We have a shot at a supply contract with a builder of heavy industrial robots. They want a second source for the gear reducer in one of the arm's main axes, about 5,000 a year. They buy at a fixed price against a written spec and also stock units as spares, so ours must swap in with no change to the arm or its controller. They'll pay about 1,900 euros, so it has to cost us under 1,300. We're a precision metalworking shop, and our grinders do round and flat faces only, nothing that follows a tooth or any other profile.

It carries 3,100 N m at 15 rpm for 6,000 hours, with 7,000 N m of tilt and 19.6 kN of thrust on the output, and survives the odd crash stop of 14,000 N m. Lost motion stays under 1.5 minutes of arc, and the ratio is exactly 171. Their motor gives 26 N m continuous. Keep it under 52 kg for the fitters' hoist. It lives in weld-shop dust.

Fixed by the arm: the body sits in a 284 H7 bore, with a 325 mm flange, 28 thick, on sixteen M12 bolts at 304 mm plus two 10 mm dowels. The output face is 79 mm ahead of the flange. It takes a 130 mm spigot, eighteen M10 on 224 mm (three groups of six, 13 degrees apart), six M16 on 172 mm (a pair 20 degrees apart in the middle of each group) and an 8 mm dowel at radius 95. Their motor housing seals on the back of the flange with a G270 O-ring, and their links close the grease space at both ends. The motor pinion is on the joint's axis: 12 teeth, module 2, shift +0.5, lying 17 to 33 mm behind the flange, where we have 40 mm of depth. Its shaft runs on through the middle, so keep 40 mm clear there. Cables pass outside.

## Design

The arm fixes both ends of this unit, so what I can choose lies between them: how to get 171 to 1, how to carry the tilt, and how to keep lost motion under 1.5 minutes with grinders that only do round and flat faces.

At a pitch radius of 100 mm, 1.5 minutes of arc is 0.044 mm. A planetary output stage with hobbed and hardened teeth needs about 0.08 mm of thinning to run freely, which is already 2.7 minutes. Its sun, planets and internal ring would all have to be tooth-ground. A cycloid stage, lobed discs swinging inside a ring of pins, puts the critical profile on one outward-facing part, and the other working faces of that stage are round or flat. I take the cycloid and accept that one profile has to be ground by an outside firm.

A single central eccentric would have to be built round the 40 mm clear hole, with separate output pins and an extra gear set ahead of it. Three crankshafts round the middle do all of this at once: the central pinion turns a gear on each, they swing the discs, and they carry the output torque into the carrier.

**Splitting 171**

With the ring of pins held, the ratio is 1 + (gear teeth / 12) × pins, so teeth × pins must be 2,040. The pairs worth drawing are 40 × 51, 51 × 40 and 60 × 34. Forty teeth put the cranks at radius 52, where a 58 mm bearing leaves 3 mm of wall beside the clear hole. Sixty teeth put them at 72, and the bearing seats then leave only 3.5 mm under the main ball track. Fifty-one teeth give 63 mm centres. The gears, 104 mm over the tips, stand 109 mm apart, and (51 + 12) / 3 is a whole number, so three identically timed gears mesh with one pinion.

The forty pins are 10 mm in diameter on a 229 mm circle. The throw is 2.2 mm, so the lobe outline has a shortening factor of 2.2 × 40 / 114.5 = 0.77; at 2.8 mm it would be 0.98 and nearly cusped. I use two discs on opposed eccentrics so that their swinging forces oppose each other. The 39 lobes stand a quarter pitch off the crank bores, so the second disc is the first one turned over.

**What the cranks carry**

Each disc passes 1,550 N m. That puts 1,550 / (3 × 0.063) = 8.2 kN on each eccentric. The swing adds 1,550 / 0.088 / 3 = 5.9 kN in a direction that rotates, so the load is about 10 kN on average. Plain bushes would drag 10 kN × 0.08 × 19 mm = 15 N m at each eccentric, 30 N m per crank, where the crank only has 3,100 / 120 = 26 N m to give. So each 38 mm eccentric runs in sixteen 8 mm rollers, directly on the crank and in the 54 mm disc bore.

At the ends sit tapered roller bearings, 30 × 58 × 20 mm, rated 50 kN dynamic. With the tooth force and thrust I take 9.5 kN on the worse one, the gear side: (50 / 9.5)^(10/3) is 250 million turns, or 7,000 hours at 600 rpm. A shim behind each gear-side cup sets the preload. On the output side the cups back onto circlips behind a lip only 2 mm thick. I estimate 19 kN of thrust at most, which shears the lip at 19,000 / (π × 61 × 2) = 50 MPa.

**Tilt, and the room for it**

Two rows of 38 balls, 15.875 mm on a 225 mm circle, stand 62 mm apart, back to back at 40 degrees. That spreads their support points to 62 + 225 × tan 40° = 251 mm, so 7,000 N m becomes 28 kN on each row, against about 115 kN static (15.7 × 38 × 15.875² × cos 40°). Separate inner rings 8 mm thick would bring their seats down to radius 96.5, with the crank bearings' seats reaching 92. So the inner tracks are ground straight into the carrier and its end plate, which also saves two bearing rings. The static rating counts on tracks of about 58 HRC. The model names only C45, with no hardening yet, so induction hardening of both tracks before grinding has to be added. A spacer ground 0.05 mm over the gauged gap preloads the rows.

The carrier is a C45 forging with three posts that pass through windows in the discs. The posts clear the windows by 3.2 mm, the throw plus 1 mm. The end plate is held by six M16 screws of class 12.9. At 320 N m each clamps about 100 kN, so friction carries 6 × 100 kN × 0.12 × 0.083 m = 6,000 N m, while about half the output torque crosses that joint: 1,550 N m rated, 7,000 in a crash. Three taper pins take the rest and fix the alignment. Their holes, the tracks and the crank seats are all ground with the halves screwed together, so the halves stay a pair for life.

The output face carries the link's holes, with 5.5 mm of metal outside the M10 threads at 245 mm, and that outside diameter is also the seal's track. Three pockets and a recess, 21 mm deep, take out about 4.3 kg and let the circlips in from the front. Filled in, they would use up most of what is left under the mass limit.

**The housing and the profile we can't grind**

A ring blank of 325 outside and 225 inside, 100 mm long, weighs 34 kg in steel, and more than half of it would become chips. At this price I cast the housing in ductile iron instead. Its bearing seats are ground. The pin grooves can't be, so they are fine-bored, with the zero taken from the ground seats. Pins come sorted in 0.002 mm steps, and each housing gets the step that leaves 0.005 mm of play.

The discs are 16MnCr5, forged, milled and carburised, with faces and bores ground here. Quenching may move the lobes by 0.05 mm, and I want only hundredths between lobe and pin. So service discs leave the mill with stock on the lobes and go out for profile grinding after hardening. Discs milled to size here are not fit for service.

The spur gears carry little: the crank's 26 N m, say 32 with losses, on a 51 mm radius is 630 N. Hobbed and carburised teeth do, and their lost motion is divided by 40. The pinion lies well behind the flange, so the gears are dished, with a hub that reaches 9 mm into the end plate. A ground pilot keeps each gear from rocking. One topped spline tooth and one shallow gap let it go on in one position only, so the three cranks stay in phase.

The crank bearings, roller sets, balls, circlips, screws, taper pins and the seal are bought; the tapered bearings and roller sets are special sizes. The lip seal has a dust lip for the weld shop. There is no wiring in the unit.

**Putting it together**

The circlips and front cups go into the carrier, then the first caged ball row. The housing, with its front outer ring pressed in, is lowered over the balls. Cranks, discs, rollers, washers and cones are built up aside and dropped over the posts as one group. The pins slide into their grooves, then come spacer, rear ring, rear balls and end plate. The screws go in snug, the taper pins are driven, and the screws are tightened. Rear cups, shims, circlips and gears follow, and the seal goes in last from the output side. For service the gears come off with one circlip each, and the taper pins draw on an M6 thread.

**Against the brief**

- Ratio 171: met exactly.
- Flange, pilot, bolt patterns, O-ring and pinion: met as given. The flange also has an M12 jacking pair and a plain 11 mm pair.
- Depth behind the flange: met, 31 mm of 40.
- Clear centre: met ahead of the gear teeth, which have to reach in to the pinion: 53 − 2 × 2.2 = 48.6 mm.
- Mass: met. Adding up the pieces gives 46 kg, which is also the rating, 6 kg under the limit.
- Tilt and thrust: static load met only once the tracks are hardened. Even with thrust and preload added in full, a row sees 28 + 19.6 + 22 = 70 kN against 115. The ball rows' life over 15 × 60 × 6,000 = 5.4 million turns isn't shown and must be worked out before release; stiffness to be tested.
- Lost motion: to be tested. I estimate 0.6 minutes in the lobes, 0.13 in the splines and 0.14 in the gears, about 0.9 in all, and only with profile-ground discs.
- 3,100 N m for 6,000 hours: missed for the unit as a whole. Each crank bearing and roller set alone reaches it at 90 % survival, the gear-side bearings with about 7,000 hours, but there are twelve of them. At constant full load I expect only about half the units to get there without one failing. Before release both kinds need higher ratings, worked out for all twelve together, unless the buyer's 6,000 hours are meant for each bearing alone, which I have to ask them. Larger ones will take metal from the discs and the carrier. The model still has the present bearings and roller sets.
- Crash stop: to be tested. I expect about 51 kN on the worst crank bearing, rated 60 kN static, and (8.2 + 5.9) × 14,000 / 3,100 = 64 kN on the worst roller set, rated 72.
- Motor: to be tested. It needs 3,100 / 171 = 18.1 N m before losses, so 70 % efficiency is enough.
- Dust: to be tested.
- Price: not costed. The cast housing, the single disc design and the tracks cut into the carrier serve it; the outside lobe grinding works against it. Before we offer, I need quotes for that grinding and the special bearings at 5,000 units a year, and our own hours, to set against the 1,300 euros.

The weak spots I accept are the dependence on an outside profile grinder, the 2 mm circlip lip, the special bearing sizes, and carrier halves that can't be replaced singly. The joint life of the twelve crank bearings and roller sets is one I can't accept.

design.py (build123d, millimetres) builds the pieces and their assembly, and ends with product, the parts list, where each made piece names the folder of its shop programs. Its other words: bodies: what moves as one, the first standing still; joins: how the copies of a body hold; joints: a tree, each at 0 in the pose drawn; flexible: thin and springy; loops: pins that close a linkage; couples: gears, screws, belts and cables; order: each copy with the way it comes from, and how far; show: about six seconds of the product at work; stands: false if it is held, hung or bolted down; mounted: what a wall, door or bench holds; part_of: the larger machine; yearly: how many are made in a year; spec: the ratings, loads, sizes and flows of such a product; tolerances: datums, sizes and fits that matter, by piece. Part 1 of 2:

FILE: design.py
"""Two-stage cycloidal reducer for a main axis of an industrial robot: three crankshafts, two discs, forty pins.

Housing, carrier and end plate are drawn along z, the depth behind the output face, with x toward the first crankshaft.
"""
from math import acos, atan2, cos, degrees, hypot, pi, radians, sin, sqrt, tan

from build123d import *


# Ratings of this frame size
RATED_TORQUE, RATED_MOMENT, RATED_THRUST, RATED_GRAMS = 3100, 7000, 19600, 46000        # N m, N m, N, g
LOAD_ARM = 500                  # where the tilting moment is put on, ahead of the middle of the main bearings

# Fits and edges
EDGE, BREAK = 0.5, 0.4          # chamfers on outer edges, and at the mouths of bores
CORNER = 0.8                    # radius in loaded inside corners
SLIP = 0.01                     # comes off a pilot that a hub slides onto
PRESS = 0.02                    # goes on a journal that a cone is pressed onto
GRIND = 0.15                    # stock a side on faces that are ground
END_PLAY = 0.1                  # at each face of discs and roller sets

# Cycloid stage
PINS, PIN_D, PIN_CIRCLE = 40, 10, 229
LOBES = PINS - 1
THROW = 2.2
# Backlash at the output, in minutes of arc: mesh 0.6, splines 0.13, spur gears 0.14; all bearings are without play.
PIN_PLAY = 0.005                            # pins are sorted in steps of 0.002, and each housing gets the step that leaves this play in its grooves
LOBE_SWELL, LOBE_SHRINK = 0.02, 0.035       # equidistant and radial correction: close flanks, and room for heat at tips and valleys
LOBE_KNOTS = (0.035, 0.075, 0.13, 0.29, 0.42)       # where the arcs of a lobe meet, as parts of its pitch
DISCS_FROM, DISC_PITCH = 47, 19
DISCS_TO = DISCS_FROM + 2 * DISC_PITCH
DISC_W = DISC_PITCH - 2 * END_PLAY
BAND_FROM = 45                              # the housing's front shoulder; its band of pin grooves ends with the discs
PIN_END_PLAY = 0.2                          # at each end, between the first outer ring and the spacer
PIN_L = DISCS_TO - BAND_FROM - 2 * PIN_END_PLAY
DISC_BORE = 54
FACE_GAP = 0.5                              # the hard crank washers guide the discs; carrier and end plate stand back by this much
POSTS_FROM, POSTS_TO = DISCS_FROM - FACE_GAP, DISCS_TO + FACE_GAP
WINDOW_GAP = THROW + 1

# Pin housing
FLANGE_D, FLANGE_FROM, FLANGE_TO = 325, 79, 107
PILOT_D, PILOT_FROM = 284, 60               # 284 h7 pilot for the robot's link
BARREL_D, MOUTH = 283, 7
BOLTS, BOLT_D, BOLT_CIRCLE = 16, 13, 304    # clearance holes for M12
BOLT_STEP = 360 / BOLTS
DOWEL_D, JACK_D, SPARE_D = 10, 12, 11       # three opposed pairs between the bolts; the middle pair is tapped M12
DOWEL_AT, JACK_AT, SPARE_AT = 0.5 * BOLT_STEP, -1.5 * BOLT_STEP, -3.5 * BOLT_STEP
GROOVE_ID, GROOVE_OD, GROOVE_DEPTH = 265, 280, 4.5      # for the robot's O-ring, JIS B 2401 G270
RELIEF_W, RELIEF_DEPTH = 1.6, 0.4           # where the wheel runs out of a bearing seat
RUNOUT_D, RUNOUT_W = 241, 3                 # where the boring head runs out of the pin grooves
SEAL_D, SEAL_FROM, SEAL_W = 275, 10, 13
SEAL_TO = SEAL_FROM + SEAL_W
SEAL_SQUEEZE, LIP_SQUEEZE = 0.2, 0.4        # a side: on the 1 mm rubber skin of its case, and at the lip
SEAL_DIMPLES, SEAL_DIMPLE_CIRCLE = 18, 261

# Main bearings: angular contact, back to back, inner tracks on carrier and end plate
BALLS, BALL_D, BALL_CIRCLE = 38, 15.875, 225
CONTACT_ANGLE, TRACK_R = 40, 8.2
BALL_SQUEEZE = 0.008                                    # at each contact: a preload of 22 kN, a fifth of the static rating
RING_OD, RING_W, RING_MOUTH_D = 250, 19, 242
RING_PRESS = 0.03                                       # a light press in the housing, so that the rings neither shift nor creep
RING_BORE, BALL_FROM_BACK = 231, 10
SPACER_OD, SPACER_T = 249.4, 2                          # with its preload; each is ground to the gauged gap of its unit plus SPACER_OVER
SPACER_OVER = 4 * BALL_SQUEEZE / sin(radians(CONTACT_ANGLE))
FRONT_BALLS = BAND_FROM - BALL_FROM_BACK
REAR_BALLS = DISCS_TO + SPACER_T + BALL_FROM_BACK
TRACK_OFFSET = TRACK_R - BALL_D / 2 + BALL_SQUEEZE
TRACK_DR, TRACK_DZ = TRACK_OFFSET * cos(radians(CONTACT_ANGLE)), TRACK_OFFSET * sin(radians(CONTACT_ANGLE))
CAGE_RATIO = (1 - BALL_D * cos(radians(CONTACT_ANGLE)) / BALL_CIRCLE) / 2       # turns of a cage for one of the carrier
CAGE_POCKET_R = BALL_D / 2 + 0.25                       # room for the nylon to grow when warm
CAGE_SEAT = 0.28                                        # a cage rides on its balls, this far toward the discs
CAGE_RIM, CAGE_FOOT = (120, 4.5), (105.4, -8.8)         # radius and height of the large and the small ring
CAGE_LIP = (115.4, -4.5)                                # the bars reach out past the middle of the balls, which snap in by 0.15 a side
CAGE_SPLIT = [(110.6, 5), (109, -8.8)]                  # the pockets open away from the discs inside this cone, toward them outside it

# Output carrier and end plate
CRANKS, CRANK_R = 3, 63
CRANK_ANGLES = [k * 360 / CRANKS for k in range(CRANKS)]
POST_ANGLES = [a + 180 / CRANKS for a in CRANK_ANGLES]
OUTPUT_D, OUTPUT_W = 245, 25                # 245 h7, also the seal's track
SHOULDER_D, PLATE_TO = 220, 116
CENTRE_D = 53
POCKET_D, POCKET_DEPTH = 107, 21
RECESS_D, SPIGOT_D, SPIGOT_DEPTH = 120, 130, 5          # 130 H7 pilot for the robot's link
SMALL_TAP_D, SMALL_TAP_CIRCLE, SMALL_TAP_STEP, SMALL_TAPS = 10, 224, 13, 6
LARGE_TAP_D, LARGE_TAP_CIRCLE, LARGE_TAP_SPREAD = 16, 172, 10
SMALL_TAP_DEPTH, LARGE_TAP_DEPTH = 17, 24
INDEX_D, INDEX_R, INDEX_DEPTH = 8, 95, 14               # dowel hole in the output face
POST_INNER, POST_OUTER, POST_HALF_INNER, POST_HALF_OUTER = 48, 96, 13, 37
POST_CORNER = 10
SCREW_D, SCREW_R, SCREW_PITCH = 16, 82.5, 25
SCREW_L, SCREW_TAP_DEPTH = 40, 32
SCREW_HEAD_D, SCREW_HEAD_H, SCREW_KEY = 24, 16, 14
SCREW_HOLE_D, COUNTERBORE_D, COUNTERBORE_DEPTH = 17.5, 26, 16.5
SCREW_SEAT = PLATE_TO - COUNTERBORE_DEPTH
LOCATOR_MOUTH_D, LOCATOR_R, LOCATOR_TURN = 12, 62.5, -7
LOCATOR_D, LOCATOR_L, LOCATOR_TAPER = 10, 40, 1 / 50    # taper pin ISO 8736
LOCATOR_IN_POST, LOCATOR_HOLE_DEPTH = 18, 21
LOCATOR_DRIVE = 0.25                                    # driven this far past a hand's seat; about 7 kN on its M6 thread draws it again
LOCATOR_FROM = POSTS_TO - LOCATOR_IN_POST
LOCATOR_MOUTH = LOCATOR_FROM + LOCATOR_L + 0.5
LOCATOR_DRILL_D = 9.7
PITCHES = {10: 1.5, 12: 1.75, 16: 2}                    # ISO metric coarse
TAP_RUNOUT = 2.5                                        # pitches of plain hole under a blind thread
DRILL_POINT = 140

# Crankshafts and their bearings
JOURNAL_D, CUP_D, TAPER_W = 30, 58, 20                  # 50 kN dynamic, 60 kN static
CUP_SEAT_D = CUP_D - 0.01                               # held to JS5, which gives the cups an M5 seat
ECCENTRIC_D = 38
ROLLERS, ROLLER_L = 16, 16                              # 61 kN dynamic, 72 kN static
UNDERCUT_R, UNDERCUT_DEPTH, UNDERCUT_W = 0.6, 0.3, 2.5  # DIN 509 E at both journals
WASHER_ID, WASHER_OD, WASHER_T = 30.7, 56, 2
SHIM_ID, SHIM_OD, SHIM_T = 50, 57.6, 1                  # each is ground to the gauged gap of its crank plus SHIM_OVER
SHIM_OVER = 0.02
CRANK_FROM, CRANK_TO = DISCS_FROM - WASHER_T - TAPER_W, 130
REAR_CUP = DISCS_TO + WASHER_T + TAPER_W
CRANK_L = CRANK_TO - CRANK_FROM
CENTRE_HOLE_D, CENTRE_MOUTH_D, CENTRE_HOLE_DEPTH = 2.5, 5.5, 6
END_RECESS_D, END_RECESS_DEPTH = 22, 1
BORE_CLIP_T, BORE_GROOVE_D, BORE_GROOVE_W = 2, 61, 2.15         # DIN 984 circlip for a 58 bore
FRONT_GROOVE = CRANK_FROM - BORE_CLIP_T
REAR_GROOVE = REAR_CUP + SHIM_T + BORE_CLIP_T - BORE_GROOVE_W
GEAR_CLIP_T, GEAR_GROOVE_D, GEAR_GROOVE_W = 1.5, 28.6, 1.6      # DIN 471 circlip for a 30 shaft

# First stage: the robot's pinion has 12 teeth with a shift of +0.5, so the whole ratio is 1 + 51 / 12 x 40 = 171
PRESSURE_ANGLE = 20
GEAR_MODULE, GEAR_TEETH, GEAR_SHIFT, GEAR_BACKLASH = 2, 51, -0.5, 0.08
GEAR_OD = GEAR_MODULE * (GEAR_TEETH + 2 + 2 * GEAR_SHIFT)
GEAR_FROM, GEAR_TO, GEAR_W = REAR_CUP, 138, 12          # the hub reaches into the end plate and stops on the rear cone
HUB_TO = 126.5
GEAR_L, HUB_L = GEAR_TO - GEAR_FROM, HUB_TO - GEAR_FROM
HUB_D, HUB_NOSE_L, DISH_D = 38, 9, 66
HUB_PILOT_D, HUB_PILOT_L = 30, 4                        # a ground pilot behind the spline keeps the gear from rocking
GEAR_RECESS_D, GEAR_RECESS_DEPTH, GEAR_RECESS_R, CLIP_RECESS_D = 61, 3.5, 2, 41
SPLINE_MODULE, SPLINE_TEETH, SPLINE_SHIFT, SPLINE_D = 1.25, 22, 0.8, 29.75      # involute spline JIS D 2001, 30 x 22 x 1.25
SPLINE_BORE, SPLINE_CREST_D, SPLINE_PLAY = 27.5, 29.9, 0.02
SPLINE_FROM, NECK_D, NECK_TAPER = 120, 26, 2            # a neck gives the hob its run-out
NECK_FROM = GEAR_FROM + HUB_PILOT_L
FLAT_R, FLAT_PLAY = GEAR_GROOVE_D / 2, 0.1              # one spline tooth is topped and its gap in the hub is shallow: a gear goes on only in time

HOUSING_TURN = -2.4
CRANK_TURN = PINS * HOUSING_TURN + 90       # the first eccentric's direction at which the lobes mesh
BALL_TURN, CLIP_TURN = 7, 177
LOW = (Align.CENTER, Align.CENTER, Align.MIN)


def polar(r, angle):
    return r * cos(radians(angle)), r * sin(radians(angle))


def turned(point, angle):
    return polar(hypot(*point), degrees(atan2(point[1], point[0])) + angle)


CRANK_SPOTS = [polar(CRANK_R, a) for a in CRANK_ANGLES]
SCREW_SPOTS = [turned((SCREW_R, side * SCREW_PITCH / 2), a) for a in POST_ANGLES for side in (-1, 1)]
LOCATOR_SPOTS = [polar(LOCATOR_R, a + LOCATOR_TURN) for a in POST_ANGLES]
SMALL_TAP_SPOTS = [polar(SMALL_TAP_CIRCLE / 2, a + (k - (SMALL_TAPS - 1) / 2) * SMALL_TAP_STEP) for a in POST_ANGLES for k in range(SMALL_TAPS)]
LARGE_TAP_SPOTS = [polar(LARGE_TAP_CIRCLE / 2, a + side * LARGE_TAP_SPREAD) for a in POST_ANGLES for side in (-1, 1)]
INDEX_SPOT = polar(INDEX_R, POST_ANGLES[-1])
BOLT_SPOTS = [polar(BOLT_CIRCLE / 2, k * BOLT_STEP) for k in range(BOLTS)]
DOWEL_SPOTS, JACK_SPOTS, SPARE_SPOTS = ([polar(BOLT_CIRCLE / 2, a + half) for half in (0, 180)] for a in (DOWEL_AT, JACK_AT, SPARE_AT))
PIN_SPOTS = [polar(PIN_CIRCLE / 2, k * 360 / PINS) for k in range(PINS)]
BALL_ANGLES = [k * 360 / BALLS for k in range(BALLS)]


def section(*points):
    """A closed half section (r, z) in the XZ plane. A point with a third number is reached by an arc of that radius."""
    with BuildSketch(Plane.XZ) as sketch:
        with BuildLine():
            for start, end in zip(points, points[1:] + points[:1]):
                if len(end) == 3:
                    RadiusArc(start[:2], end[:2], end[2])
                else:
                    Line(start[:2], end)
        make_face()
    return sketch.sketch


def ring_section(bore, outside, width, edge=0.0):
    """The half section of a plain ring, its four edges chamfered if edge is given."""
    with BuildSketch(Plane.XZ) as sketch:
        with Locations(((outside + bore) / 4, width / 2)):
            Rectangle((outside - bore) / 2, width)
        if edge:
            chamfer(sketch.vertices(), edge)
    return sketch.sketch


def bore_tool(d, start, end, both=True):
    """What a through bore takes away, with a chamfer at both mouths, or at its end only."""
    mouth = [(d / 2 + BREAK, start), (d / 2, start + BREAK)] if both else [(d / 2, start)]
    with BuildPart() as tool:
        revolve(section((0, start), *mouth, (d / 2, end - BREAK), (d / 2 + BREAK, end), (0, end)), Axis.Z)
    return tool.part


def drilled_depth(d, thread_depth):
    """Full-diameter depth of the tap drill under a blind thread."""
    return thread_depth + TAP_RUNOUT * PITCHES[d]


def point_length(d):
    return d / 2 / tan(radians(DRILL_POINT / 2))


def tapped_tool(d, depth):
    """What a blind tapped hole takes away, from z = 0 along +z."""
    core, deep = d - PITCHES[d], drilled_depth(d, depth)
    with BuildPart() as tool:
        revolve(section((0, 0), (d / 2 + BREAK, 0), (d / 2, BREAK), (d / 2, depth), (core / 2, depth), (core / 2, deep), (0, deep + point_length(core))), Axis.Z)
    return tool.part


def reamed_tool(d, depth):
    """What a blind reamed hole takes away, from z = 0 along +z: it is drilled 0.2 smaller and 1 deeper."""
    core = round(d - 0.2, 1)
    with BuildPart() as tool:
        revolve(section((0, 0), (d / 2 + BREAK, 0), (d / 2, BREAK), (d / 2, depth), (core / 2, depth), (core / 2, depth + 1), (0, depth + 1 + point_length(core))), Axis.Z)
    return tool.part


def pocket_tool(d, depth):
    """What a round pocket takes away, from z = 0 along +z: its mouth is broken and its floor blended."""
    with BuildPart() as tool:
        revolve(section((0, 0), (d / 2 + BREAK, 0), (d / 2, BREAK), (d / 2, depth - CORNER), (d / 2 - CORNER, depth, -CORNER), (0, depth)), Axis.Z)
    return tool.part


def taper_hole(z):
    """(r, z) on the wall of a locating pin's hole."""
    return (LOCATOR_D + (z - LOCATOR_FROM - LOCATOR_DRIVE) * LOCATOR_TAPER) / 2, z


def locator_tool():
    """What the hole of a locating pin takes away from post and end plate: one taper through both, under a plain mouth."""
    mouth, core, floor = LOCATOR_MOUTH_D / 2, LOCATOR_DRILL_D / 2, POSTS_TO - LOCATOR_HOLE_DEPTH
    with BuildPart() as tool:
        revolve(section(
            (0, floor - 1 - point_length(LOCATOR_DRILL_D)), (core, floor - 1), (core, floor), taper_hole(floor), taper_hole(LOCATOR_MOUTH),
            (mouth, LOCATOR_MOUTH + point_length(LOCATOR_MOUTH_D - 2 * taper_hole(LOCATOR_MOUTH)[0])), (mouth, PLATE_TO - BREAK), (mouth + BREAK, PLATE_TO), (0, PLATE_TO)), Axis.Z)
    return tool.part


def inner_track(balls_at, outward):
    """Centre, bottom and shoulder end (r, z) of an inner ball track; outward is +1 or -1, away from the discs."""
    r, z = BALL_CIRCLE / 2 + TRACK_DR, balls_at - outward * TRACK_DZ
    return (r, z), (r - TRACK_R, z), (SHOULDER_D / 2, z + outward * sqrt(TRACK_R ** 2 - (r - SHOULDER_D / 2) ** 2))


def outer_track():
    """Centre, bottom and shoulder end (r, z) of the outer ring's track, z from its back face."""
    r, z = BALL_CIRCLE / 2 - TRACK_DR, BALL_FROM_BACK + TRACK_DZ
    return (r, z), (r + TRACK_R, z), (RING_BORE / 2, z - sqrt(TRACK_R ** 2 - (RING_BORE / 2 - r) ** 2))


def post_outline(grow=0.0):
    """One carrier post about +x, or with grow its window in a disc."""
    with BuildSketch() as sketch:
        Polygon((POST_INNER, -POST_HALF_INNER), (POST_OUTER, -POST_HALF_OUTER), (POST_OUTER + 1, 0), (POST_OUTER, POST_HALF_OUTER), (POST_INNER, POST_HALF_INNER), align=None)
        Circle(POST_OUTER, mode=Mode.INTERSECT)
        fillet([v for v in sketch.vertices() if abs(v.Y) > 1], POST_CORNER)
        if grow:
            offset(amount=grow)
    return sketch.sketch


def lobe_point(t, away=0.0):
    """The disc's outline, a shortened epicycloid offset by the pin's radius; t counts lobes from the valley on +x, away moves it outward."""
    a, circle, pin = 2 * pi * t / LOBES, PIN_CIRCLE / 2 - LOBE_SHRINK, PIN_D / 2 - LOBE_SWELL - away
    nx, ny = circle * cos(a) - THROW * PINS * cos(PINS * a), circle * sin(a) - THROW * PINS * sin(PINS * a)
    return (circle * cos(a) - THROW * cos(PINS * a) - pin * nx / hypot(nx, ny),
            circle * sin(a) - THROW * sin(PINS * a) - pin * ny / hypot(nx, ny))


def tooth_flank(module, teeth, shift, thinning, radii):
    """(r, half the tooth's angle) of an involute tooth at each of the radii."""
    pressure = radians(PRESSURE_ANGLE)
    base = module * teeth / 2 * cos(pressure)
    half = (pi / 2 + 2 * shift * tan(pressure) - thinning / module) / teeth + tan(pressure) - pressure
    rolls = [acos(min(base / r, 1)) for r in radii]
    return [(r, degrees(half - tan(roll) + roll)) for r, roll in zip(radii, rolls)]


def lobe_arcs(away=0.0):
    """Start, middle and end of each arc of one lobe, which stands a quarter pitch off +x."""
    knots = [-LOBE_KNOTS[0], *LOBE_KNOTS, *(1 - t for t in LOBE_KNOTS[::-1])]
    return [[turned(lobe_point(t, away), -90 / LOBES) for t in (a, (a + b) / 2, b)] for a, b in zip(knots, knots[1:])]


def tooth_arcs(teeth, flank):
    """Start, middle and end of each arc of the tooth on +x and the gap after it; flank holds root, middle and tip."""
    step, (root, half) = 360 / teeth, flank[0]
    up, down = [polar(r, -h) for r, h in flank], [polar(r, h) for r, h in flank[::-1]]
    return [up, [up[-1], (flank[-1][0], 0), down[0]], down, [down[-1], polar(root, step / 2), polar(root, step - half)]]


def wheel_outline(count, arcs):
    """The arcs of one tooth or lobe, patterned round the axis."""
    with BuildLine() as tooth:
        for arc in arcs:
            ThreePointArc(*arc)
    with BuildSketch() as sketch:
        make_face([edge.rotate(Axis.Z, k * 360 / count) for k in range(count) for edge in tooth.edges()])
    return sketch.sketch


SPLINE_PITCH_R, GEAR_PITCH_R = SPLINE_MODULE * SPLINE_TEETH / 2, GEAR_MODULE * GEAR_TEETH / 2
SPLINE_ROOT_R = SPLINE_PITCH_R + (SPLINE_SHIFT - 1.25) * SPLINE_MODULE
GEAR_ROOT_R = GEAR_PITCH_R + (GEAR_SHIFT - 1.25) * GEAR_MODULE
SHAFT_FLANK = tooth_flank(SPLINE_MODULE, SPLINE_TEETH, SPLINE_SHIFT, SPLINE_PLAY, (SPLINE_ROOT_R, (SPLINE_BORE + SPLINE_D) / 4, SPLINE_CREST_D / 2))
HUB_FLANK = tooth_flank(SPLINE_MODULE, SPLINE_TEETH, SPLINE_SHIFT, 0, (SPLINE_BORE / 2, (SPLINE_BORE + SPLINE_D) / 4, SPLINE_CREST_D / 2))
GEAR_FLANK = tooth_flank(GEAR_MODULE, GEAR_TEETH, GEAR_SHIFT, GEAR_BACKLASH, (GEAR_ROOT_R, (GEAR_ROOT_R + GEAR_OD / 2) / 2, GEAR_OD / 2))


def make_pin_housing():
    barrel, pilot, flange, seat, seal = BARREL_D / 2, PILOT_D / 2, FLANGE_D / 2, RING_OD / 2, SEAL_D / 2
    floor = FLANGE_TO - GROOVE_DEPTH
    reliefs = [[(seat, far), (seat + RELIEF_DEPTH, far), (seat + RELIEF_DEPTH, near), (seat, near), (seat, z)]
               for z, way in ((DISCS_TO, 1), (BAND_FROM, -1)) for near, far in [(z + way * GRIND, z + way * (GRIND + RELIEF_W))]]
    with BuildPart() as housing:
        revolve(section(
            (seal + EDGE, MOUTH), (barrel - EDGE, MOUTH), (barrel, MOUTH + EDGE), (barrel, PILOT_FROM - EDGE), (pilot, PILOT_FROM), (pilot, FLANGE_FROM - CORNER), (pilot + CORNER, FLANGE_FROM, CORNER),
            (flange - EDGE, FLANGE_FROM), (flange, FLANGE_FROM + EDGE), (flange, FLANGE_TO - EDGE), (flange - EDGE, FLANGE_TO),
            (GROOVE_OD / 2, FLANGE_TO), (GROOVE_OD / 2, floor + CORNER), (GROOVE_OD / 2 - CORNER, floor, CORNER), (GROOVE_ID / 2 + CORNER, floor), (GROOVE_ID / 2, floor + CORNER, CORNER), (GROOVE_ID / 2, FLANGE_TO),
            (seat + EDGE, FLANGE_TO), (seat, FLANGE_TO - EDGE), *reliefs[0], (PIN_CIRCLE / 2, DISCS_TO),
            (PIN_CIRCLE / 2, BAND_FROM + RUNOUT_W), (RUNOUT_D / 2 - CORNER, BAND_FROM + RUNOUT_W), (RUNOUT_D / 2, BAND_FROM + RUNOUT_W - CORNER, CORNER), (RUNOUT_D / 2, BAND_FROM), *reliefs[1][::-1],
            (seat, SEAL_TO + EDGE), (seat + EDGE, SEAL_TO), (seal, SEAL_TO), (seal, MOUTH + 2 * EDGE)), Axis.Z)
        with BuildSketch(Plane.XY.offset(BAND_FROM)):
            with Locations(*PIN_SPOTS):
                Circle(PIN_D / 2)
        extrude(amount=DISCS_TO - BAND_FROM, mode=Mode.SUBTRACT)
        for d, spots in ((BOLT_D, BOLT_SPOTS), (DOWEL_D, DOWEL_SPOTS), (SPARE_D, SPARE_SPOTS), (JACK_D, JACK_SPOTS)):
            hole = bore_tool(d, FLANGE_FROM, FLANGE_TO)
            with Locations(*spots):
                add(hole, mode=Mode.SUBTRACT)
    return housing.part


def make_output_carrier():
    face, shoulder, recess = OUTPUT_D / 2, SHOULDER_D / 2, RECESS_D / 2
    _, bottom, top = inner_track(FRONT_BALLS, -1)
    posts = [post_outline().rotate(Axis.Z, a) for a in POST_ANGLES]
    cuts = [(pocket_tool(POCKET_D, POCKET_DEPTH), CRANK_SPOTS), (bore_tool(CUP_SEAT_D, POCKET_DEPTH, POSTS_FROM), CRANK_SPOTS), (bore_tool(CENTRE_D, POCKET_DEPTH, POSTS_FROM), [(0, 0)]),
            (tapped_tool(SMALL_TAP_D, SMALL_TAP_DEPTH), SMALL_TAP_SPOTS), (tapped_tool(LARGE_TAP_D, LARGE_TAP_DEPTH), LARGE_TAP_SPOTS), (reamed_tool(INDEX_D, INDEX_DEPTH), [INDEX_SPOT]),
            (locator_tool(), LOCATOR_SPOTS)]
    screw_hole = tapped_tool(SCREW_D, SCREW_TAP_DEPTH)
    with BuildPart() as carrier:
        revolve(section(
            (0, POCKET_DEPTH), (recess - CORNER, POCKET_DEPTH), (recess, POCKET_DEPTH - CORNER, CORNER), (recess, SPIGOT_DEPTH),
            (SPIGOT_D / 2 - CORNER, SPIGOT_DEPTH), (SPIGOT_D / 2, SPIGOT_DEPTH - CORNER, CORNER), (SPIGOT_D / 2, EDGE), (SPIGOT_D / 2 + EDGE, 0),
            (face - EDGE, 0), (face, 2 * EDGE), (face, OUTPUT_W - EDGE), (face - EDGE, OUTPUT_W), (shoulder + CORNER, OUTPUT_W), (shoulder, OUTPUT_W + CORNER, CORNER), top, (*bottom, TRACK_R),
            (bottom[0], POSTS_FROM - EDGE), (bottom[0] - EDGE, POSTS_FROM), (0, POSTS_FROM)), Axis.Z)
        with BuildSketch(Plane.XY.offset(POSTS_FROM)):      # posts
            add(posts)
        extrude(amount=POSTS_TO - POSTS_FROM)
        floor = carrier.faces().filter_by(Plane.XY).filter_by_position(Axis.Z, POSTS_FROM - 1, POSTS_FROM + 1)[0]
        fillet([edge for wire in floor.inner_wires() for edge in wire.edges()], CORNER)
        for cut, spots in cuts:
            with Locations(*spots):
                add(cut, mode=Mode.SUBTRACT)
        with Locations(*[(*spot, FRONT_GROOVE) for spot in CRANK_SPOTS]):       # circlip grooves; their 2 mm lip bears 50 kN, a crank's thrust is 19 kN at most
            Cylinder(BORE_GROOVE_D / 2, BORE_GROOVE_W, align=LOW, mode=Mode.SUBTRACT)
        with Locations(*[(*spot, POSTS_TO) for spot in SCREW_SPOTS]):
            add(screw_hole, rotation=(180, 0, 0), mode=Mode.SUBTRACT)
    return carrier.part


def make_end_plate():
    shoulder = SHOULDER_D / 2
    _, bottom, top = inner_track(REAR_BALLS, 1)
    bores = [(bore_tool(CENTRE_D, POSTS_TO, PLATE_TO), [(0, 0)]), (bore_tool(CUP_SEAT_D, POSTS_TO, PLATE_TO, both=False), CRANK_SPOTS), (locator_tool(), LOCATOR_SPOTS)]
    with BuildPart() as plate:
        revolve(section(
            (0, POSTS_TO), (bottom[0] - EDGE, POSTS_TO), (bottom[0], POSTS_TO + EDGE), bottom, (*top, TRACK_R),
            (shoulder, PLATE_TO - 2 * EDGE), (shoulder - 2 * EDGE, PLATE_TO), (0, PLATE_TO)), Axis.Z)
        for bore, spots in bores:
            with Locations(*spots):
                add(bore, mode=Mode.SUBTRACT)
        with Locations(*[(*spot, REAR_GROOVE) for spot in CRANK_SPOTS]):        # circlip grooves
            Cylinder(BORE_GROOVE_D / 2, BORE_GROOVE_W, align=LOW, mode=Mode.SUBTRACT)
        with Locations(*[(*spot, PLATE_TO) for spot in SCREW_SPOTS]):
            CounterBoreHole(SCREW_HOLE_D / 2, COUNTERBORE_D / 2, COUNTERBORE_DEPTH)
    return plate.part


def make_cycloid_disc():
    """The lobes stand a quarter pitch off the bores, so the second disc is the first one turned over."""
    windows = [post_outline(WINDOW_GAP).rotate(Axis.Z, a) for a in POST_ANGLES]
    bores = [(bore_tool(d, 0, DISC_W), spots) for d, spots in ((CENTRE_D, [(0, 0)]), (DISC_BORE, CRANK_SPOTS))]
    lobes = wheel_outline(LOBES, lobe_arcs())
    with BuildPart() as disc:
        with BuildSketch():
            add(lobes)      # the finished form: milled with stock, and profile-ground by an outside firm after hardening
            add(windows, mode=Mode.SUBTRACT)
        extrude(amount=DISC_W)
        for bore, spots in bores:
            with Locations(*spots):
                add(bore, mode=Mode.SUBTRACT)
    return disc.part


def undercut(shoulder, way, stock=0.0):
    """(r, z) of the crank's undercut, from a journal that lies toward way (+1 or -1) and may have stock on it, to the shoulder."""
    floor, ramp = (JOURNAL_D + PRESS) / 2 - UNDERCUT_DEPTH, 1 / tan(radians(15))
    foot = UNDERCUT_W - UNDERCUT_DEPTH * ramp
    return [(floor + UNDERCUT_DEPTH + stock, shoulder + way * (UNDERCUT_W + stock * ramp)), (floor, shoulder + way * foot),
            (floor, shoulder + way * UNDERCUT_R), (floor + UNDERCUT_R, shoulder, -way * UNDERCUT_R)]


def make_crankshaft():
    """Along z from its output end. The first eccentric points along +x; the second one and the topped spline tooth along -x."""
    journal, seat, tip, groove = (JOURNAL_D + PRESS) / 2, (HUB_PILOT_D - SLIP) / 2, SPLINE_D / 2, GEAR_GROOVE_D / 2
    pilot, mouth = CENTRE_HOLE_D / 2, CENTRE_MOUTH_D / 2
    cone, floor = (mouth - pilot) / tan(radians(30)), CRANK_L - END_RECESS_DEPTH
    seat_from, neck_from, spline_from, clip = (z - CRANK_FROM for z in (GEAR_FROM, NECK_FROM, SPLINE_FROM, HUB_TO))
    neck = [(journal, seat_from - EDGE), (seat, seat_from - EDGE), (seat, neck_from), (NECK_D / 2, neck_from + NECK_TAPER), (NECK_D / 2, spline_from), (tip, spline_from)]
    start, foot, corner, top = undercut(DISCS_TO - CRANK_FROM, 1)
    undercuts = [*undercut(DISCS_FROM - CRANK_FROM, -1), top[:2], (*corner, UNDERCUT_R), foot, start]
    spline = wheel_outline(SPLINE_TEETH, tooth_arcs(SPLINE_TEETH, SHAFT_FLANK))
    with BuildPart() as crank:
        revolve(section(
            (0, CENTRE_HOLE_DEPTH + point_length(CENTRE_HOLE_D)), (pilot, CENTRE_HOLE_DEPTH), (pilot, cone), (mouth, 0),
            (journal - EDGE, 0), (journal, EDGE), *undercuts, *neck, (tip, clip), (groove, clip), (groove, clip + GEAR_GROOVE_W), (tip, clip + GEAR_GROOVE_W),
            (tip, CRANK_L - EDGE), (tip - EDGE, CRANK_L),
            (END_RECESS_D / 2 + END_RECESS_DEPTH / 2, CRANK_L), (END_RECESS_D / 2 - END_RECESS_DEPTH / 2, floor), (mouth, floor), (pilot, floor - cone),
            (pilot, floor - CENTRE_HOLE_DEPTH), (0, floor - CENTRE_HOLE_DEPTH - point_length(CENTRE_HOLE_D))), Axis.Z)
        with Locations((THROW, 0, DISCS_FROM - CRANK_FROM), (-THROW, 0, DISCS_FROM + DISC_PITCH - CRANK_FROM)):     # eccentrics
            Cylinder(ECCENTRIC_D / 2, DISC_PITCH, align=LOW)
        rims = crank.edges().filter_by(GeomType.CIRCLE).filter_by(lambda edge: abs(edge.radius - ECCENTRIC_D / 2) < 0.01).group_by(Axis.Z)
        chamfer(rims[0] + rims[-1], EDGE)
        with BuildSketch(Plane.XY.offset(spline_from)):
            Circle(JOURNAL_D)
            add(spline, mode=Mode.SUBTRACT)
            with Locations((-FLAT_R, 0)):
                Rectangle(JOURNAL_D, JOURNAL_D, align=(Align.MAX, Align.CENTER))
        extrude(amount=CRANK_L - spline_from, mode=Mode.SUBTRACT)
    return crank.part


def make_spur_gear():
    """Along z from the nose of its hub. One tooth and the shallow gap of the spline point along +x."""
    # The hob leaves rounded roots; they are drawn sharp
    bore, seat, tip, recess, back = SPLINE_BORE / 2, HUB_PILOT_D / 2, GEAR_OD / 2 + 1, GEAR_RECESS_D / 2, GEAR_L - GEAR_W
    floor, spline_from = GEAR_L - GEAR_RECESS_DEPTH, SPLINE_FROM - GEAR_FROM
    teeth, spline = wheel_outline(GEAR_TEETH, tooth_arcs(GEAR_TEETH, GEAR_FLANK)), wheel_outline(SPLINE_TEETH, tooth_arcs(SPLINE_TEETH, HUB_FLANK))
    with BuildPart() as gear:
        revolve(section(
            (seat + EDGE, 0), (HUB_D / 2 - EDGE, 0), (HUB_D / 2, EDGE), (HUB_D / 2, HUB_NOSE_L), (DISH_D / 2, back), (tip, back), (tip, GEAR_L),
            (recess, GEAR_L), (recess, floor + GEAR_RECESS_R), (recess - GEAR_RECESS_R, floor, GEAR_RECESS_R),
            (CLIP_RECESS_D / 2 + EDGE, floor), (CLIP_RECESS_D / 2, floor - EDGE), (CLIP_RECESS_D / 2, HUB_L), (bore - 1, HUB_L), (bore - 1, spline_from),
            (seat + RELIEF_DEPTH, spline_from), (seat + RELIEF_DEPTH, spline_from - RELIEF_W), (seat, spline_from - RELIEF_W), (seat, EDGE)), Axis.Z)
        extrude(teeth, amount=GEAR_L, mode=Mode.INTERSECT)
        with BuildSketch():
            add(spline)
            with Locations((FLAT_R + FLAT_PLAY, 0)):
                Rectangle(JOURNAL_D, JOURNAL_D, align=(Align.MIN, Align.CENTER), mode=Mode.SUBTRACT)
        extrude(amount=GEAR_L, mode=Mode.SUBTRACT)
    return gear.part


def make_main_outer_ring():
    """Along z from its back face."""
    outside, bore, mouth = (RING_OD + RING_PRESS) / 2, RING_BORE / 2, RING_MOUTH_D / 2
    _, bottom, top = outer_track()
    with BuildPart() as ring:
        revolve(section(
            (bore, 0), (outside - 2 * EDGE, 0), (outside, 2 * EDGE), (outside, RING_W - 2 * EDGE), (outside - 2 * EDGE, RING_W),
            (mouth, RING_W), bottom, (*top, TRACK_R)), Axis.Z)
    return ring.part


def cage_split(z):
    """Radius at the height z of the cone that parts the two ways in which the cage's pockets open."""
    (r1, z1), (r0, z0) = CAGE_SPLIT
    return r0 + (r1 - r0) * (z - z0) / (z1 - z0)


def cage_section():
    """Large ring, bars and small ring of the cage; z = 0 is the plane of the balls, +z points away from the discs."""
    (rim, under), (foot, low), (upper, lower) = CAGE_RIM, CAGE_FOOT, CAGE_SPLIT
    lip_root = (CAGE_LIP[0] + (under - CAGE_LIP[1]) * tan(radians(1)), under)
    return section(upper, (rim - 3, under + 2), (rim - 2.8, under + 4), (rim - 0.1, under + 4), (rim, under), lip_root, CAGE_LIP,
                   (cage_split(low + 3) + 0.3, low + 3), (lower[0] + 0.3, low), (foot, low), (foot + 0.1, low + 4))


def cage_pocket():
    """The room of the ball on +x, in two parts: what opens toward the discs and what opens away from them."""
    reach = 12
    with BuildPart() as inside:
        revolve(section((0, -reach), (cage_split(-reach), -reach), (cage_split(reach), reach), (0, reach)), Axis.Z)
    parts = []
    for way, mode in ((-1, Mode.SUBTRACT), (1, Mode.INTERSECT)):
        with BuildPart() as part:
            with Locations((BALL_CIRCLE / 2, 0)):
                add(revolved_pocket(way * reach))
            add(inside.part, mode=mode)
        parts.append(part.part)
    return parts


def revolved_pocket(reach):
    """Half a ball that opens with 1 degree of draft as far as z = reach."""
    way = 1 if reach > 0 else -1
    with BuildPart() as pocket:
        revolve(section((0, -way * CAGE_POCKET_R), (CAGE_POCKET_R, 0, -way * CAGE_POCKET_R), (CAGE_POCKET_R + abs(reach) * tan(radians(1)), reach), (0, reach)), Axis.Z)
    return pocket.part


def make_ball_cage():
    pocket = cage_pocket()
    with BuildPart() as cage:
        revolve(cage_section(), Axis.Z)
        for part in pocket:
            with PolarLocations(0, BALLS):
                add(part, mode=Mode.SUBTRACT)
    return cage.part


def make_ring_pin():
    r = (PIN_D - PIN_PLAY) / 2
    with BuildPart() as pin:
        Cylinder(r, PIN_L, align=LOW)
        chamfer(pin.edges().filter_by(GeomType.CIRCLE), EDGE)
    return pin.part


def make_crank_washer():
    with BuildPart() as washer:
        revolve(ring_section(WASHER_ID, WASHER_OD, WASHER_T), Axis.Z)
    return washer.part


def make_crank_shim():
    with BuildPart() as shim:
        revolve(ring_section(SHIM_ID, SHIM_OD, SHIM_T), Axis.Z)
    return shim.part


def make_preload_spacer():
    with BuildPart() as spacer:
        revolve(ring_section(RING_BORE, SPACER_OD, SPACER_T), Axis.Z)
    return spacer.part


# Bought parts

def make_ball():
    with BuildPart() as ball:
        Sphere(BALL_D / 2)
    return ball.part


def make_taper_cup():
    """Along z from its back face."""
    outside, width = CUP_D / 2, 16.5
    with BuildPart() as cup:
        revolve(section((23.8, 0), (outside - 1, 0), (outside, 1), (outside, width - 0.3), (outside - 0.3, width), (27.6, width)), Axis.Z)
    return cup.part


def make_taper_cone():
    """Cone, rollers and cage, along z from the cone's small end."""
    bore, rollers, lean = JOURNAL_D / 2, 17, 11
    with BuildPart() as cone:
        revolve(section((bore + 0.3, 0), (18.7, 0), (18.7, 3.5), (20.6, 17.2), (23, 17.2), (23, TAPER_W), (bore + 1, TAPER_W), (bore, TAPER_W - 1), (bore, 0.3)), Axis.Z)
        with PolarLocations(21, rollers):
            with Locations(Location((0, 0, 2.5), (0, lean, 0))):
                Cone(3.27, 3.73, 14.5, align=LOW)
        revolve(section((19.6, 0.8), (22.4, 0.8), (23.2, 1.6), (26.4, 18), (25.4, 18), (22.2, 1.8), (19.6, 1.8)), Axis.Z)
    return cone.part


def make_roller_set():
    """Rollers in a window cage. They come sorted in steps of 0.002, and each set is chosen to run without play."""
    pitch, roller = (ECCENTRIC_D + DISC_BORE) / 4, (DISC_BORE - ECCENTRIC_D) / 2
    with BuildPart() as cage:
        revolve(ring_section(2 * pitch - 3, 2 * pitch + 3, DISC_W), Axis.Z)
        with PolarLocations(pitch, ROLLERS):
            with Locations((0, 0, DISC_W / 2)):
                Cylinder(roller / 2, ROLLER_L)
    return cage.part


def make_bore_circlip():
    """As fitted, its gap on +x."""
    outside = BORE_GROOVE_D / 2
    with BuildPart() as clip:
        with BuildSketch():
            Circle(outside)
            Circle(27.3, mode=Mode.SUBTRACT)
            with BuildSketch(mode=Mode.PRIVATE) as lugs:
                for angle, width in ((22, 11), (-22, 11), (72, 8), (-72, 8), (124, 8), (-124, 8), (180, 8)):
                    with PolarLocations(26.6, 1, angle):
                        RectangleRounded(4.8, width, 1.5)
            add(lugs.sketch)
            Polygon((0, 0), polar(2 * outside, -11), polar(2 * outside, 11), align=None, mode=Mode.SUBTRACT)
            with Locations(polar(26.8, 21), polar(26.8, -21)):
                Circle(1.25, mode=Mode.SUBTRACT)
        extrude(amount=BORE_CLIP_T)
    return clip.part


def make_gear_circlip():
    """As fitted, its gap on +x."""
    inside = GEAR_GROOVE_D / 2
    with BuildPart() as clip:
        with BuildSketch():
            with Locations((-0.9, 0)):
                Circle(inside + 2.8)
            with Locations(polar(17, 15), polar(17, -15)):
                Circle(2.9)
                Circle(1, mode=Mode.SUBTRACT)
            Circle(inside, mode=Mode.SUBTRACT)
            Polygon((0, 0), polar(2 * inside, -6), polar(2 * inside, 6), align=None, mode=Mode.SUBTRACT)
        extrude(amount=GEAR_CLIP_T)
    return clip.part


def make_carrier_screw():
    floor, corner = 0.45 * SCREW_HEAD_H, SCREW_KEY / sqrt(3)
    with BuildPart() as screw:
        Cylinder(SCREW_HEAD_D / 2, SCREW_HEAD_H, align=LOW)
        fillet(screw.edges().sort_by(Axis.Z)[-1], 1.6)
        Cylinder(SCREW_D / 2, SCREW_L, align=(Align.CENTER, Align.CENTER, Align.MAX))
        chamfer(screw.edges().sort_by(Axis.Z)[0], 0.6)
        with BuildSketch(Plane.XY.offset(SCREW_HEAD_H)):
            RegularPolygon(SCREW_KEY / 2, 6, major_radius=False)
        extrude(amount=floor - SCREW_HEAD_H, mode=Mode.SUBTRACT)
        revolve(section((0, floor - 2.5), (SCREW_KEY / 2 - 0.1, floor), (0, floor)), Axis.Z, mode=Mode.SUBTRACT)
        revolve(section((0, SCREW_HEAD_H - 4), (corner + 0.2, SCREW_HEAD_H), (0, SCREW_HEAD_H)), Axis.Z, mode=Mode.SUBTRACT)
    return screw.part


def make_locating_pin():
    """A taper pin, along z from its small end, with an M6 hole to draw it by."""
    small, large = ((LOCATOR_D + z * LOCATOR_TAPER) / 2 for z in (1.2, LOCATOR_L - 1.2))
    with BuildPart() as pin:
        revolve(section((0, 0), (small - 0.5, 0), (small, 1.2), (large, LOCATOR_L - 1.2), (large - 0.5, LOCATOR_L), (3, LOCATOR_L), (3, LOCATOR_L - 10), (0, LOCATOR_L - 12)), Axis.Z)
    return pin.part


def make_output_seal():
    """Along z from its outer face, drawn into its seat and its track."""
    # Steel case, rubber, dust lip, sealing lip and garter spring are one solid
    shaft, outside, lip = OUTPUT_D / 2, SEAL_D / 2 + SEAL_SQUEEZE, OUTPUT_D / 2 - LIP_SQUEEZE
    with BuildPart() as seal:
        revolve(section(
            (shaft + 4, 0), (outside - EDGE, 0), (outside, EDGE), (outside, SEAL_W - 1.5), (outside - 0.6, SEAL_W), (outside - 2.5, SEAL_W), (outside - 2.5, 2.5),
            (shaft + 5, 2.5), (shaft + 3.2, 4.5), (shaft + 3, 8), (shaft + 3, 11, -1.6), (shaft + 1.5, 11.5), (lip, 9.8), (lip, 9.4), (shaft + 1.6, 5),
            (shaft + 1.6, 2.6), (shaft - 0.1, 1), (shaft - 0.1, 0.4), (shaft + 3, 1)), Axis.Z)
        with PolarLocations(SEAL_DIMPLE_CIRCLE / 2, SEAL_DIMPLES):
            Cylinder(0.6, 0.6, align=LOW, mode=Mode.SUBTRACT)
    return seal.part


# The unit's axis lies along +y, with the first crankshaft above it.
UNIT = Plane(origin=(0, 0, FLANGE_D / 2), x_dir=(0, 0, 1), z_dir=(0, 1, 0)).location
AXIS, BACK, FRONT = [0, 1, 0], [0, 1, 0], [0, -1, 0]
ECCENTRICS = [polar(THROW, CRANK_TURN), polar(-THROW, CRANK_TURN)]


def at(spot, depth, turn=0.0, over=False):
    """A place in the unit; over turns the piece so that its z points toward the output face."""
    return UNIT * Pos(*spot, depth) * Rot(0, 0, turn) * Rot(180 * over, 0, 0)


def point(spot, depth):
    return list(at(spot, depth).position)


def shifted(spot, by):
    return spot[0] + by[0], spot[1] + by[1]


def names(piece, first, last=None):
    return [f"{piece}-{k}" for k in range(first, (last or first) + 1)]

CENTRE = (0, 0)

if __name__ == "__main__":
    disc, crankshaft, gear, outer_ring, cage = make_cycloid_disc(), make_crankshaft(), make_spur_gear(), make_main_outer_ring(), make_ball_cage()
    pin, washer, shim, ball, cup, cone = make_ring_pin(), make_crank_washer(), make_crank_shim(), make_ball(), make_taper_cup(), make_taper_cone()
    rollers, bore_clip, gear_clip, screw, locator = make_roller_set(), make_bore_circlip(), make_gear_circlip(), make_carrier_screw(), make_locating_pin()
    assembly = Compound(children=[
        at(CENTRE, 0, HOUSING_TURN) * make_pin_housing(),  # Pin housing-1
        at(CENTRE, 0) * make_output_carrier(),  # Output carrier-1
        at(CENTRE, 0) * make_end_plate(),  # End plate-1
        at(ECCENTRICS[0], DISCS_FROM + END_PLAY) * disc,  # Cycloid disc-1
        at(ECCENTRICS[1], DISCS_TO - END_PLAY, over=True) * disc,  # Cycloid disc-2
        *[at(turned(spot, HOUSING_TURN), BAND_FROM + PIN_END_PLAY) * pin for spot in PIN_SPOTS],  # Ring pin
        *[at(spot, CRANK_FROM, CRANK_TURN) * crankshaft for spot in CRANK_SPOTS],  # Crankshaft
        *[at(spot, GEAR_FROM, CRANK_TURN + 180) * gear for spot in CRANK_SPOTS],  # Spur gear
        *[at(spot, HUB_TO, CLIP_TURN) * gear_clip for spot in CRANK_SPOTS],  # Gear circlip
        *[at(shifted(spot, by), DISCS_FROM + k * DISC_PITCH + END_PLAY) * rollers for k, by in enumerate(ECCENTRICS) for spot in CRANK_SPOTS],  # Eccentric roller set
        *[at(spot, z) * washer for z in (DISCS_FROM - WASHER_T, DISCS_TO) for spot in CRANK_SPOTS],  # Crank washer
        *[at(spot, z, over=over) * cone for z, over in ((CRANK_FROM, False), (REAR_CUP, True)) for spot in CRANK_SPOTS],  # Crank bearing cone
        *[at(spot, z, over=over) * cup for z, over in ((CRANK_FROM, False), (REAR_CUP, True)) for spot in CRANK_SPOTS],  # Crank bearing cup
        *[at(spot, z, CLIP_TURN) * bore_clip for z in (FRONT_GROOVE, REAR_CUP + SHIM_T) for spot in CRANK_SPOTS],  # Bore circlip
        *[at(spot, REAR_CUP) * shim for spot in CRANK_SPOTS],  # Crank shim
        at(CENTRE, BAND_FROM, over=True) * outer_ring,  # Main outer ring-1
        at(CENTRE, DISCS_TO + SPACER_T) * outer_ring,  # Main outer ring-2
        at(CENTRE, DISCS_TO) * make_preload_spacer(),  # Preload spacer-1
        at(CENTRE, FRONT_BALLS + CAGE_SEAT, BALL_TURN, over=True) * cage,  # Ball cage-1
        at(CENTRE, REAR_BALLS - CAGE_SEAT, BALL_TURN) * cage,  # Ball cage-2
        *[at(polar(BALL_CIRCLE / 2, a + BALL_TURN), z) * ball for z in (FRONT_BALLS, REAR_BALLS) for a in BALL_ANGLES],  # Main ball
        *[at(spot, SCREW_SEAT, 23 * k) * screw for k, spot in enumerate(SCREW_SPOTS)],  # Carrier screw
        *[at(spot, LOCATOR_FROM) * locator for spot in LOCATOR_SPOTS],  # Locating pin
        at(CENTRE, SEAL_FROM) * make_output_seal(),  # Output seal-1
    ])


def crank_group(k):
    """What turns with crankshaft k."""
    return [f"Crankshaft-{k}", f"Spur gear-{k}", f"Gear circlip-{k}", *(f"{piece}-{n}" for piece in ("Eccentric roller set", "Crank washer", "Crank bearing cone") for n in (k, k + CRANKS))]


def ball_row(row):
    """The steps that fill a cage: each ball is pushed in along its line of contact, and snaps behind the lips of two bars."""
    inward = 1 if row == 1 else -1
    ways = [[sin(radians(a + BALL_TURN)) * cos(radians(CONTACT_ANGLE)), inward * sin(radians(CONTACT_ANGLE)), cos(radians(a + BALL_TURN)) * cos(radians(CONTACT_ANGLE))] for a in BALL_ANGLES]
    return [{"put": [f"Ball cage-{row}"]}, *({"put": [f"Main ball-{(row - 1) * BALLS + k + 1}"], "from": way, "travel": 20} for k, way in enumerate(ways))]


def put(copies, way, travel):
    return {"put": copies, "from": way, "travel": travel}


def toleranced(datums, *features):
    return {"general": "ISO 2768-mK", "datums": datums, "features": list(features)}


def fit(d, z, size, spot=CENTRE, **more):
    """A round face of the diameter d about spot, and the band that it is held to."""
    return {"at": [spot[0] + d / 2, spot[1], z], "size": size, **more}


def level(r, z, place, spot=CENTRE, **more):
    """A plane face at the depth z, and how far it may lie off."""
    return {"at": [spot[0] + r, spot[1], z], "place": place, **more}


def bearing_seats(d, z, size, ra=0.4):
    return [fit(d, z, size, spot, position=0.01, ra=ra) for spot in CRANK_SPOTS]


def groove_walls(z):
    return [level((CUP_D + BORE_GROOVE_D) / 4, z, 0.05, spot) for spot in CRANK_SPOTS]


def track_land(z):
    """The cylinder that is ground in one plunge with an inner ball track, and by which the track is gauged."""
    return fit(2 * inner_track(FRONT_BALLS, -1)[1][0], z, "js5", position=0.012, ra=0.2)


def ground_ring(bore, outside, thickness):
    return toleranced([[(bore + outside) / 4, 0, 0]], level((bore + outside) / 4, thickness, 0.005, ra=0.4))


PILOT_MIDDLE = (PILOT_FROM + FLANGE_FROM) / 2
DISCS_MIDDLE = DISCS_FROM + DISC_PITCH
TAPER = f"tapered roller bearing {JOURNAL_D} x {CUP_D} x {TAPER_W}"
product = {
    "name": "Cycloidal robot joint reducer",
    "yearly": 5000,
    "part_of": "industrial robot",
    "stands": False,
    "mounted": ["Pin housing-1"],
    "pieces": {
        "Pin housing": {"folder": "pin_housing", "material": "ductile iron", "finish": "steel"},
        "Output carrier": {"folder": "output_carrier", "material": "steel C45", "finish": "steel",
                           "threads": [{"male": False, "d": SCREW_D, "pitch": PITCHES[SCREW_D], "from": [*spot, POSTS_TO], "to": [*spot, POSTS_TO - SCREW_TAP_DEPTH]} for spot in SCREW_SPOTS]},
        "End plate": {"folder": "end_plate", "material": "steel C45", "finish": "steel"},
        "Cycloid disc": {"folder": "cycloid_disc", "material": "case-hardening steel 16MnCr5", "finish": "steel"},
        "Ring pin": {"folder": "ring_pin", "material": "bearing steel 100Cr6", "finish": "steel"},
        "Crankshaft": {"folder": "crankshaft", "material": "case-hardening steel 16MnCr5", "finish": "steel"},
        "Spur gear": {"folder": "spur_gear", "material": "case-hardening steel 16MnCr5", "finish": "steel"},
        "Main outer ring": {"folder": "main_outer_ring", "material": "bearing steel 100Cr6", "finish": "steel"},
        "Ball cage": {"folder": "ball_cage", "material": "PA6-GF30", "finish": "#4a4036 plastic"},
        "Crank washer": {"folder": "crank_washer", "material": "steel C45", "finish": "steel"},
        "Crank shim": {"folder": "crank_shim", "material": "steel C45", "finish": "steel"},
        "Preload spacer": {"folder": "preload_spacer", "material": "steel C45", "finish": "steel"},
        "Main ball": {"bought": f"BALL {BALL_D}", "finish": "chrome"},
        # Tapered bearings and roller sets are special sizes that a bearing maker supplies for this frame.
        "Crank bearing cone": {"bought": TAPER, "material": "bearing steel 100Cr6", "finish": "steel", "grams": 160},
        "Crank bearing cup": {"bought": TAPER, "material": "bearing steel 100Cr6", "finish": "steel", "grams": 72},
        "Eccentric roller set": {"bought": f"needle roller and cage bearing K {ECCENTRIC_D} x {DISC_BORE} x {DISC_PITCH}", "material": "bearing steel 100Cr6", "finish": "steel", "grams": 118},
        "Bore circlip": {"bought": "circlip DIN 984 58 x 2", "material": "spring steel", "finish": "steel", "grams": 11, "flexible": True},
        "Gear circlip": {"bought": "circlip DIN 471 30 x 1.5", "material": "spring steel", "finish": "blackened steel", "grams": 3.3, "flexible": True},
        "Carrier screw": {"bought": f"ISO4762 M{SCREW_D}x{SCREW_L}", "finish": "blackened steel"},
        "Locating pin": {"bought": f"hardened taper pin with internal thread ISO 8736 {LOCATOR_D} x {LOCATOR_L}", "material": "bearing steel 100Cr6", "finish": "blackened steel", "grams": 24},
        "Output seal": {"bought": "rotary shaft seal 245 x 275 x 13, NBR, with dust lip", "material": "rubber NBR", "finish": "#55545a rubber", "grams": 170},
    },
    # The ring pins may turn in their grooves, and balls, rollers and their cages roll; each is listed with one body
    "bodies": {
        "housing": ["Pin housing-1"],
        "carrier": ["Output carrier-1", "End plate-1", *names("Carrier screw", 1, 6), *names("Locating pin", 1, 3), *names("Crank bearing cup", 1, 6), *names("Bore circlip", 1, 6), *names("Crank shim", 1, 3)],
        **{f"crank {k}": crank_group(k) for k in (1, 2, 3)},
        **{f"disc {k}": [f"Cycloid disc-{k}"] for k in (1, 2)},
        **{f"ball row {k}": [f"Ball cage-{k}", *names("Main ball", (k - 1) * BALLS + 1, k * BALLS)] for k in (1, 2)},
    },
    "joins": [
        *([piece, "Pin housing-1", "press"] for piece in ("Output seal-1", *names("Main outer ring", 1, 2))),
        *([cup, half, "press"] for first, half in ((1, "Output carrier-1"), (4, "End plate-1")) for cup in names("Crank bearing cup", first, first + 2)),
        *([ball, f"Ball cage-{k}", "snap"] for k in (1, 2) for ball in names("Main ball", (k - 1) * BALLS + 1, k * BALLS)),
        *([pin, half, "press"] for pin in names("Locating pin", 1, 3) for half in ("Output carrier-1", "End plate-1")),
        *([f"Crank bearing cone-{n}", f"Crankshaft-{k}", "press"] for k in (1, 2, 3) for n in (k, k + CRANKS)),
        # Circlips are sprung in with pliers, not pushed over a ramp
        *([f"Gear circlip-{k}", f"Crankshaft-{k}", "snap"] for k in (1, 2, 3)),
        *([clip, "Output carrier-1", "snap"] for clip in names("Bore circlip", 1, 3)),
        *([clip, "End plate-1", "snap"] for clip in names("Bore circlip", 4, 6)),
    ],
    "joints": [
        {"name": "output", "type": "hinge", "on": "housing", "moves": "carrier", "at": point(CENTRE, DISCS_MIDDLE), "axis": AXIS},
        *({"name": f"crank {k + 1}", "type": "hinge", "on": "carrier", "moves": f"crank {k + 1}", "at": point(spot, DISCS_MIDDLE), "axis": AXIS} for k, spot in enumerate(CRANK_SPOTS)),
        *({"name": f"disc {k + 1}", "type": "hinge", "on": "crank 1", "moves": f"disc {k + 1}", "at": point(shifted(CRANK_SPOTS[0], by), DISCS_FROM + (k + 0.5) * DISC_PITCH), "axis": AXIS} for k, by in enumerate(ECCENTRICS)),
        *({"name": f"ball row {k + 1}", "type": "hinge", "on": "housing", "moves": f"ball row {k + 1}", "at": point(CENTRE, z), "axis": AXIS} for k, z in enumerate((FRONT_BALLS, REAR_BALLS))),
    ],
    "loops": [{"between": [f"disc {d + 1}", f"crank {k + 1}"], "at": point(shifted(CRANK_SPOTS[k], by), DISCS_FROM + (d + 0.5) * DISC_PITCH), "axis": AXIS} for d, by in enumerate(ECCENTRICS) for k in (1, 2)],
    # In use the robot's pinion turns the cranks, and they turn the output; the couple is stated from the output back
    "couples": [
        {"follows": "crank 1", "drive": "output", "ratio": -PINS, "between": ["Cycloid disc-1", "Ring pin-1"]},
        *({"follows": f"crank {k}", "drive": "crank 1", "ratio": 1, "between": [f"Eccentric roller set-{k}", "Cycloid disc-1"]} for k in (2, 3)),
    ],
    # Parts are gauged first, and pins, roller sets, spacer and shims are chosen or ground to suit; the carrier halves stay a pair.
    "order": [
        {"put": ["Output carrier-1"]},
        put(names("Bore circlip", 1, 3), FRONT, 30),
        put(names("Crank bearing cup", 1, 3), BACK, 70),
        {"group": "front balls", "steps": ball_row(1)},
        put(["@front balls"], BACK, 70),
        {"group": "housing and ring", "steps": [{"put": ["Pin housing-1"]}, put(["Main outer ring-1"], FRONT, 45)]},
        put(["@housing and ring"], BACK, 90),
        {"group": "cranks and discs", "steps": [
            {"put": ["Cycloid disc-1"]},
            put(names("Eccentric roller set", 1, 3), BACK, 25),
            put(names("Crankshaft", 1, 3), BACK, 50),
            put(names("Eccentric roller set", 4, 6), BACK, 70),
            put(["Cycloid disc-2"], BACK, 70),
            put(names("Crank washer", 4, 6), BACK, 50),
            put(names("Crank bearing cone", 4, 6), BACK, 50),
            put(names("Crank washer", 1, 3), FRONT, 30),
            put(names("Crank bearing cone", 1, 3), FRONT, 30)]},
        put(["@cranks and discs"], BACK, 90),
        put(names("Ring pin", 1, PINS), BACK, 70),
        put(["Preload spacer-1"], BACK, 50),
        put(["Main outer ring-2"], BACK, 50),
        {"group": "rear balls", "steps": ball_row(2)},
        put(["@rear balls"], BACK, 50),
        put(["End plate-1"], BACK, 50),
        put(names("Carrier screw", 1, 6), BACK, 65),        # class 12.9, with thread lock; snug at first, 320 N m once the pins are driven
        put(names("Locating pin", 1, 3), BACK, 55),
        put(names("Crank bearing cup", 4, 6), BACK, 45),
        put(names("Crank shim", 1, 3), BACK, 30),
        put(names("Bore circlip", 4, 6), BACK, 30),
        put(names("Spur gear", 1, 3), BACK, 35),            # each is paired with its crank for a push fit; shallow gap over the topped tooth
        put(names("Gear circlip", 1, 3), BACK, 20),
        put(["Output seal-1"], FRONT, 30),
    ],
    "show": [{"move": {"output": angle, **{f"ball row {k}": angle * CAGE_RATIO for k in (1, 2)}}, "seconds": seconds, "steady": True} for angle, seconds in ((18, 2), (120, 4))],
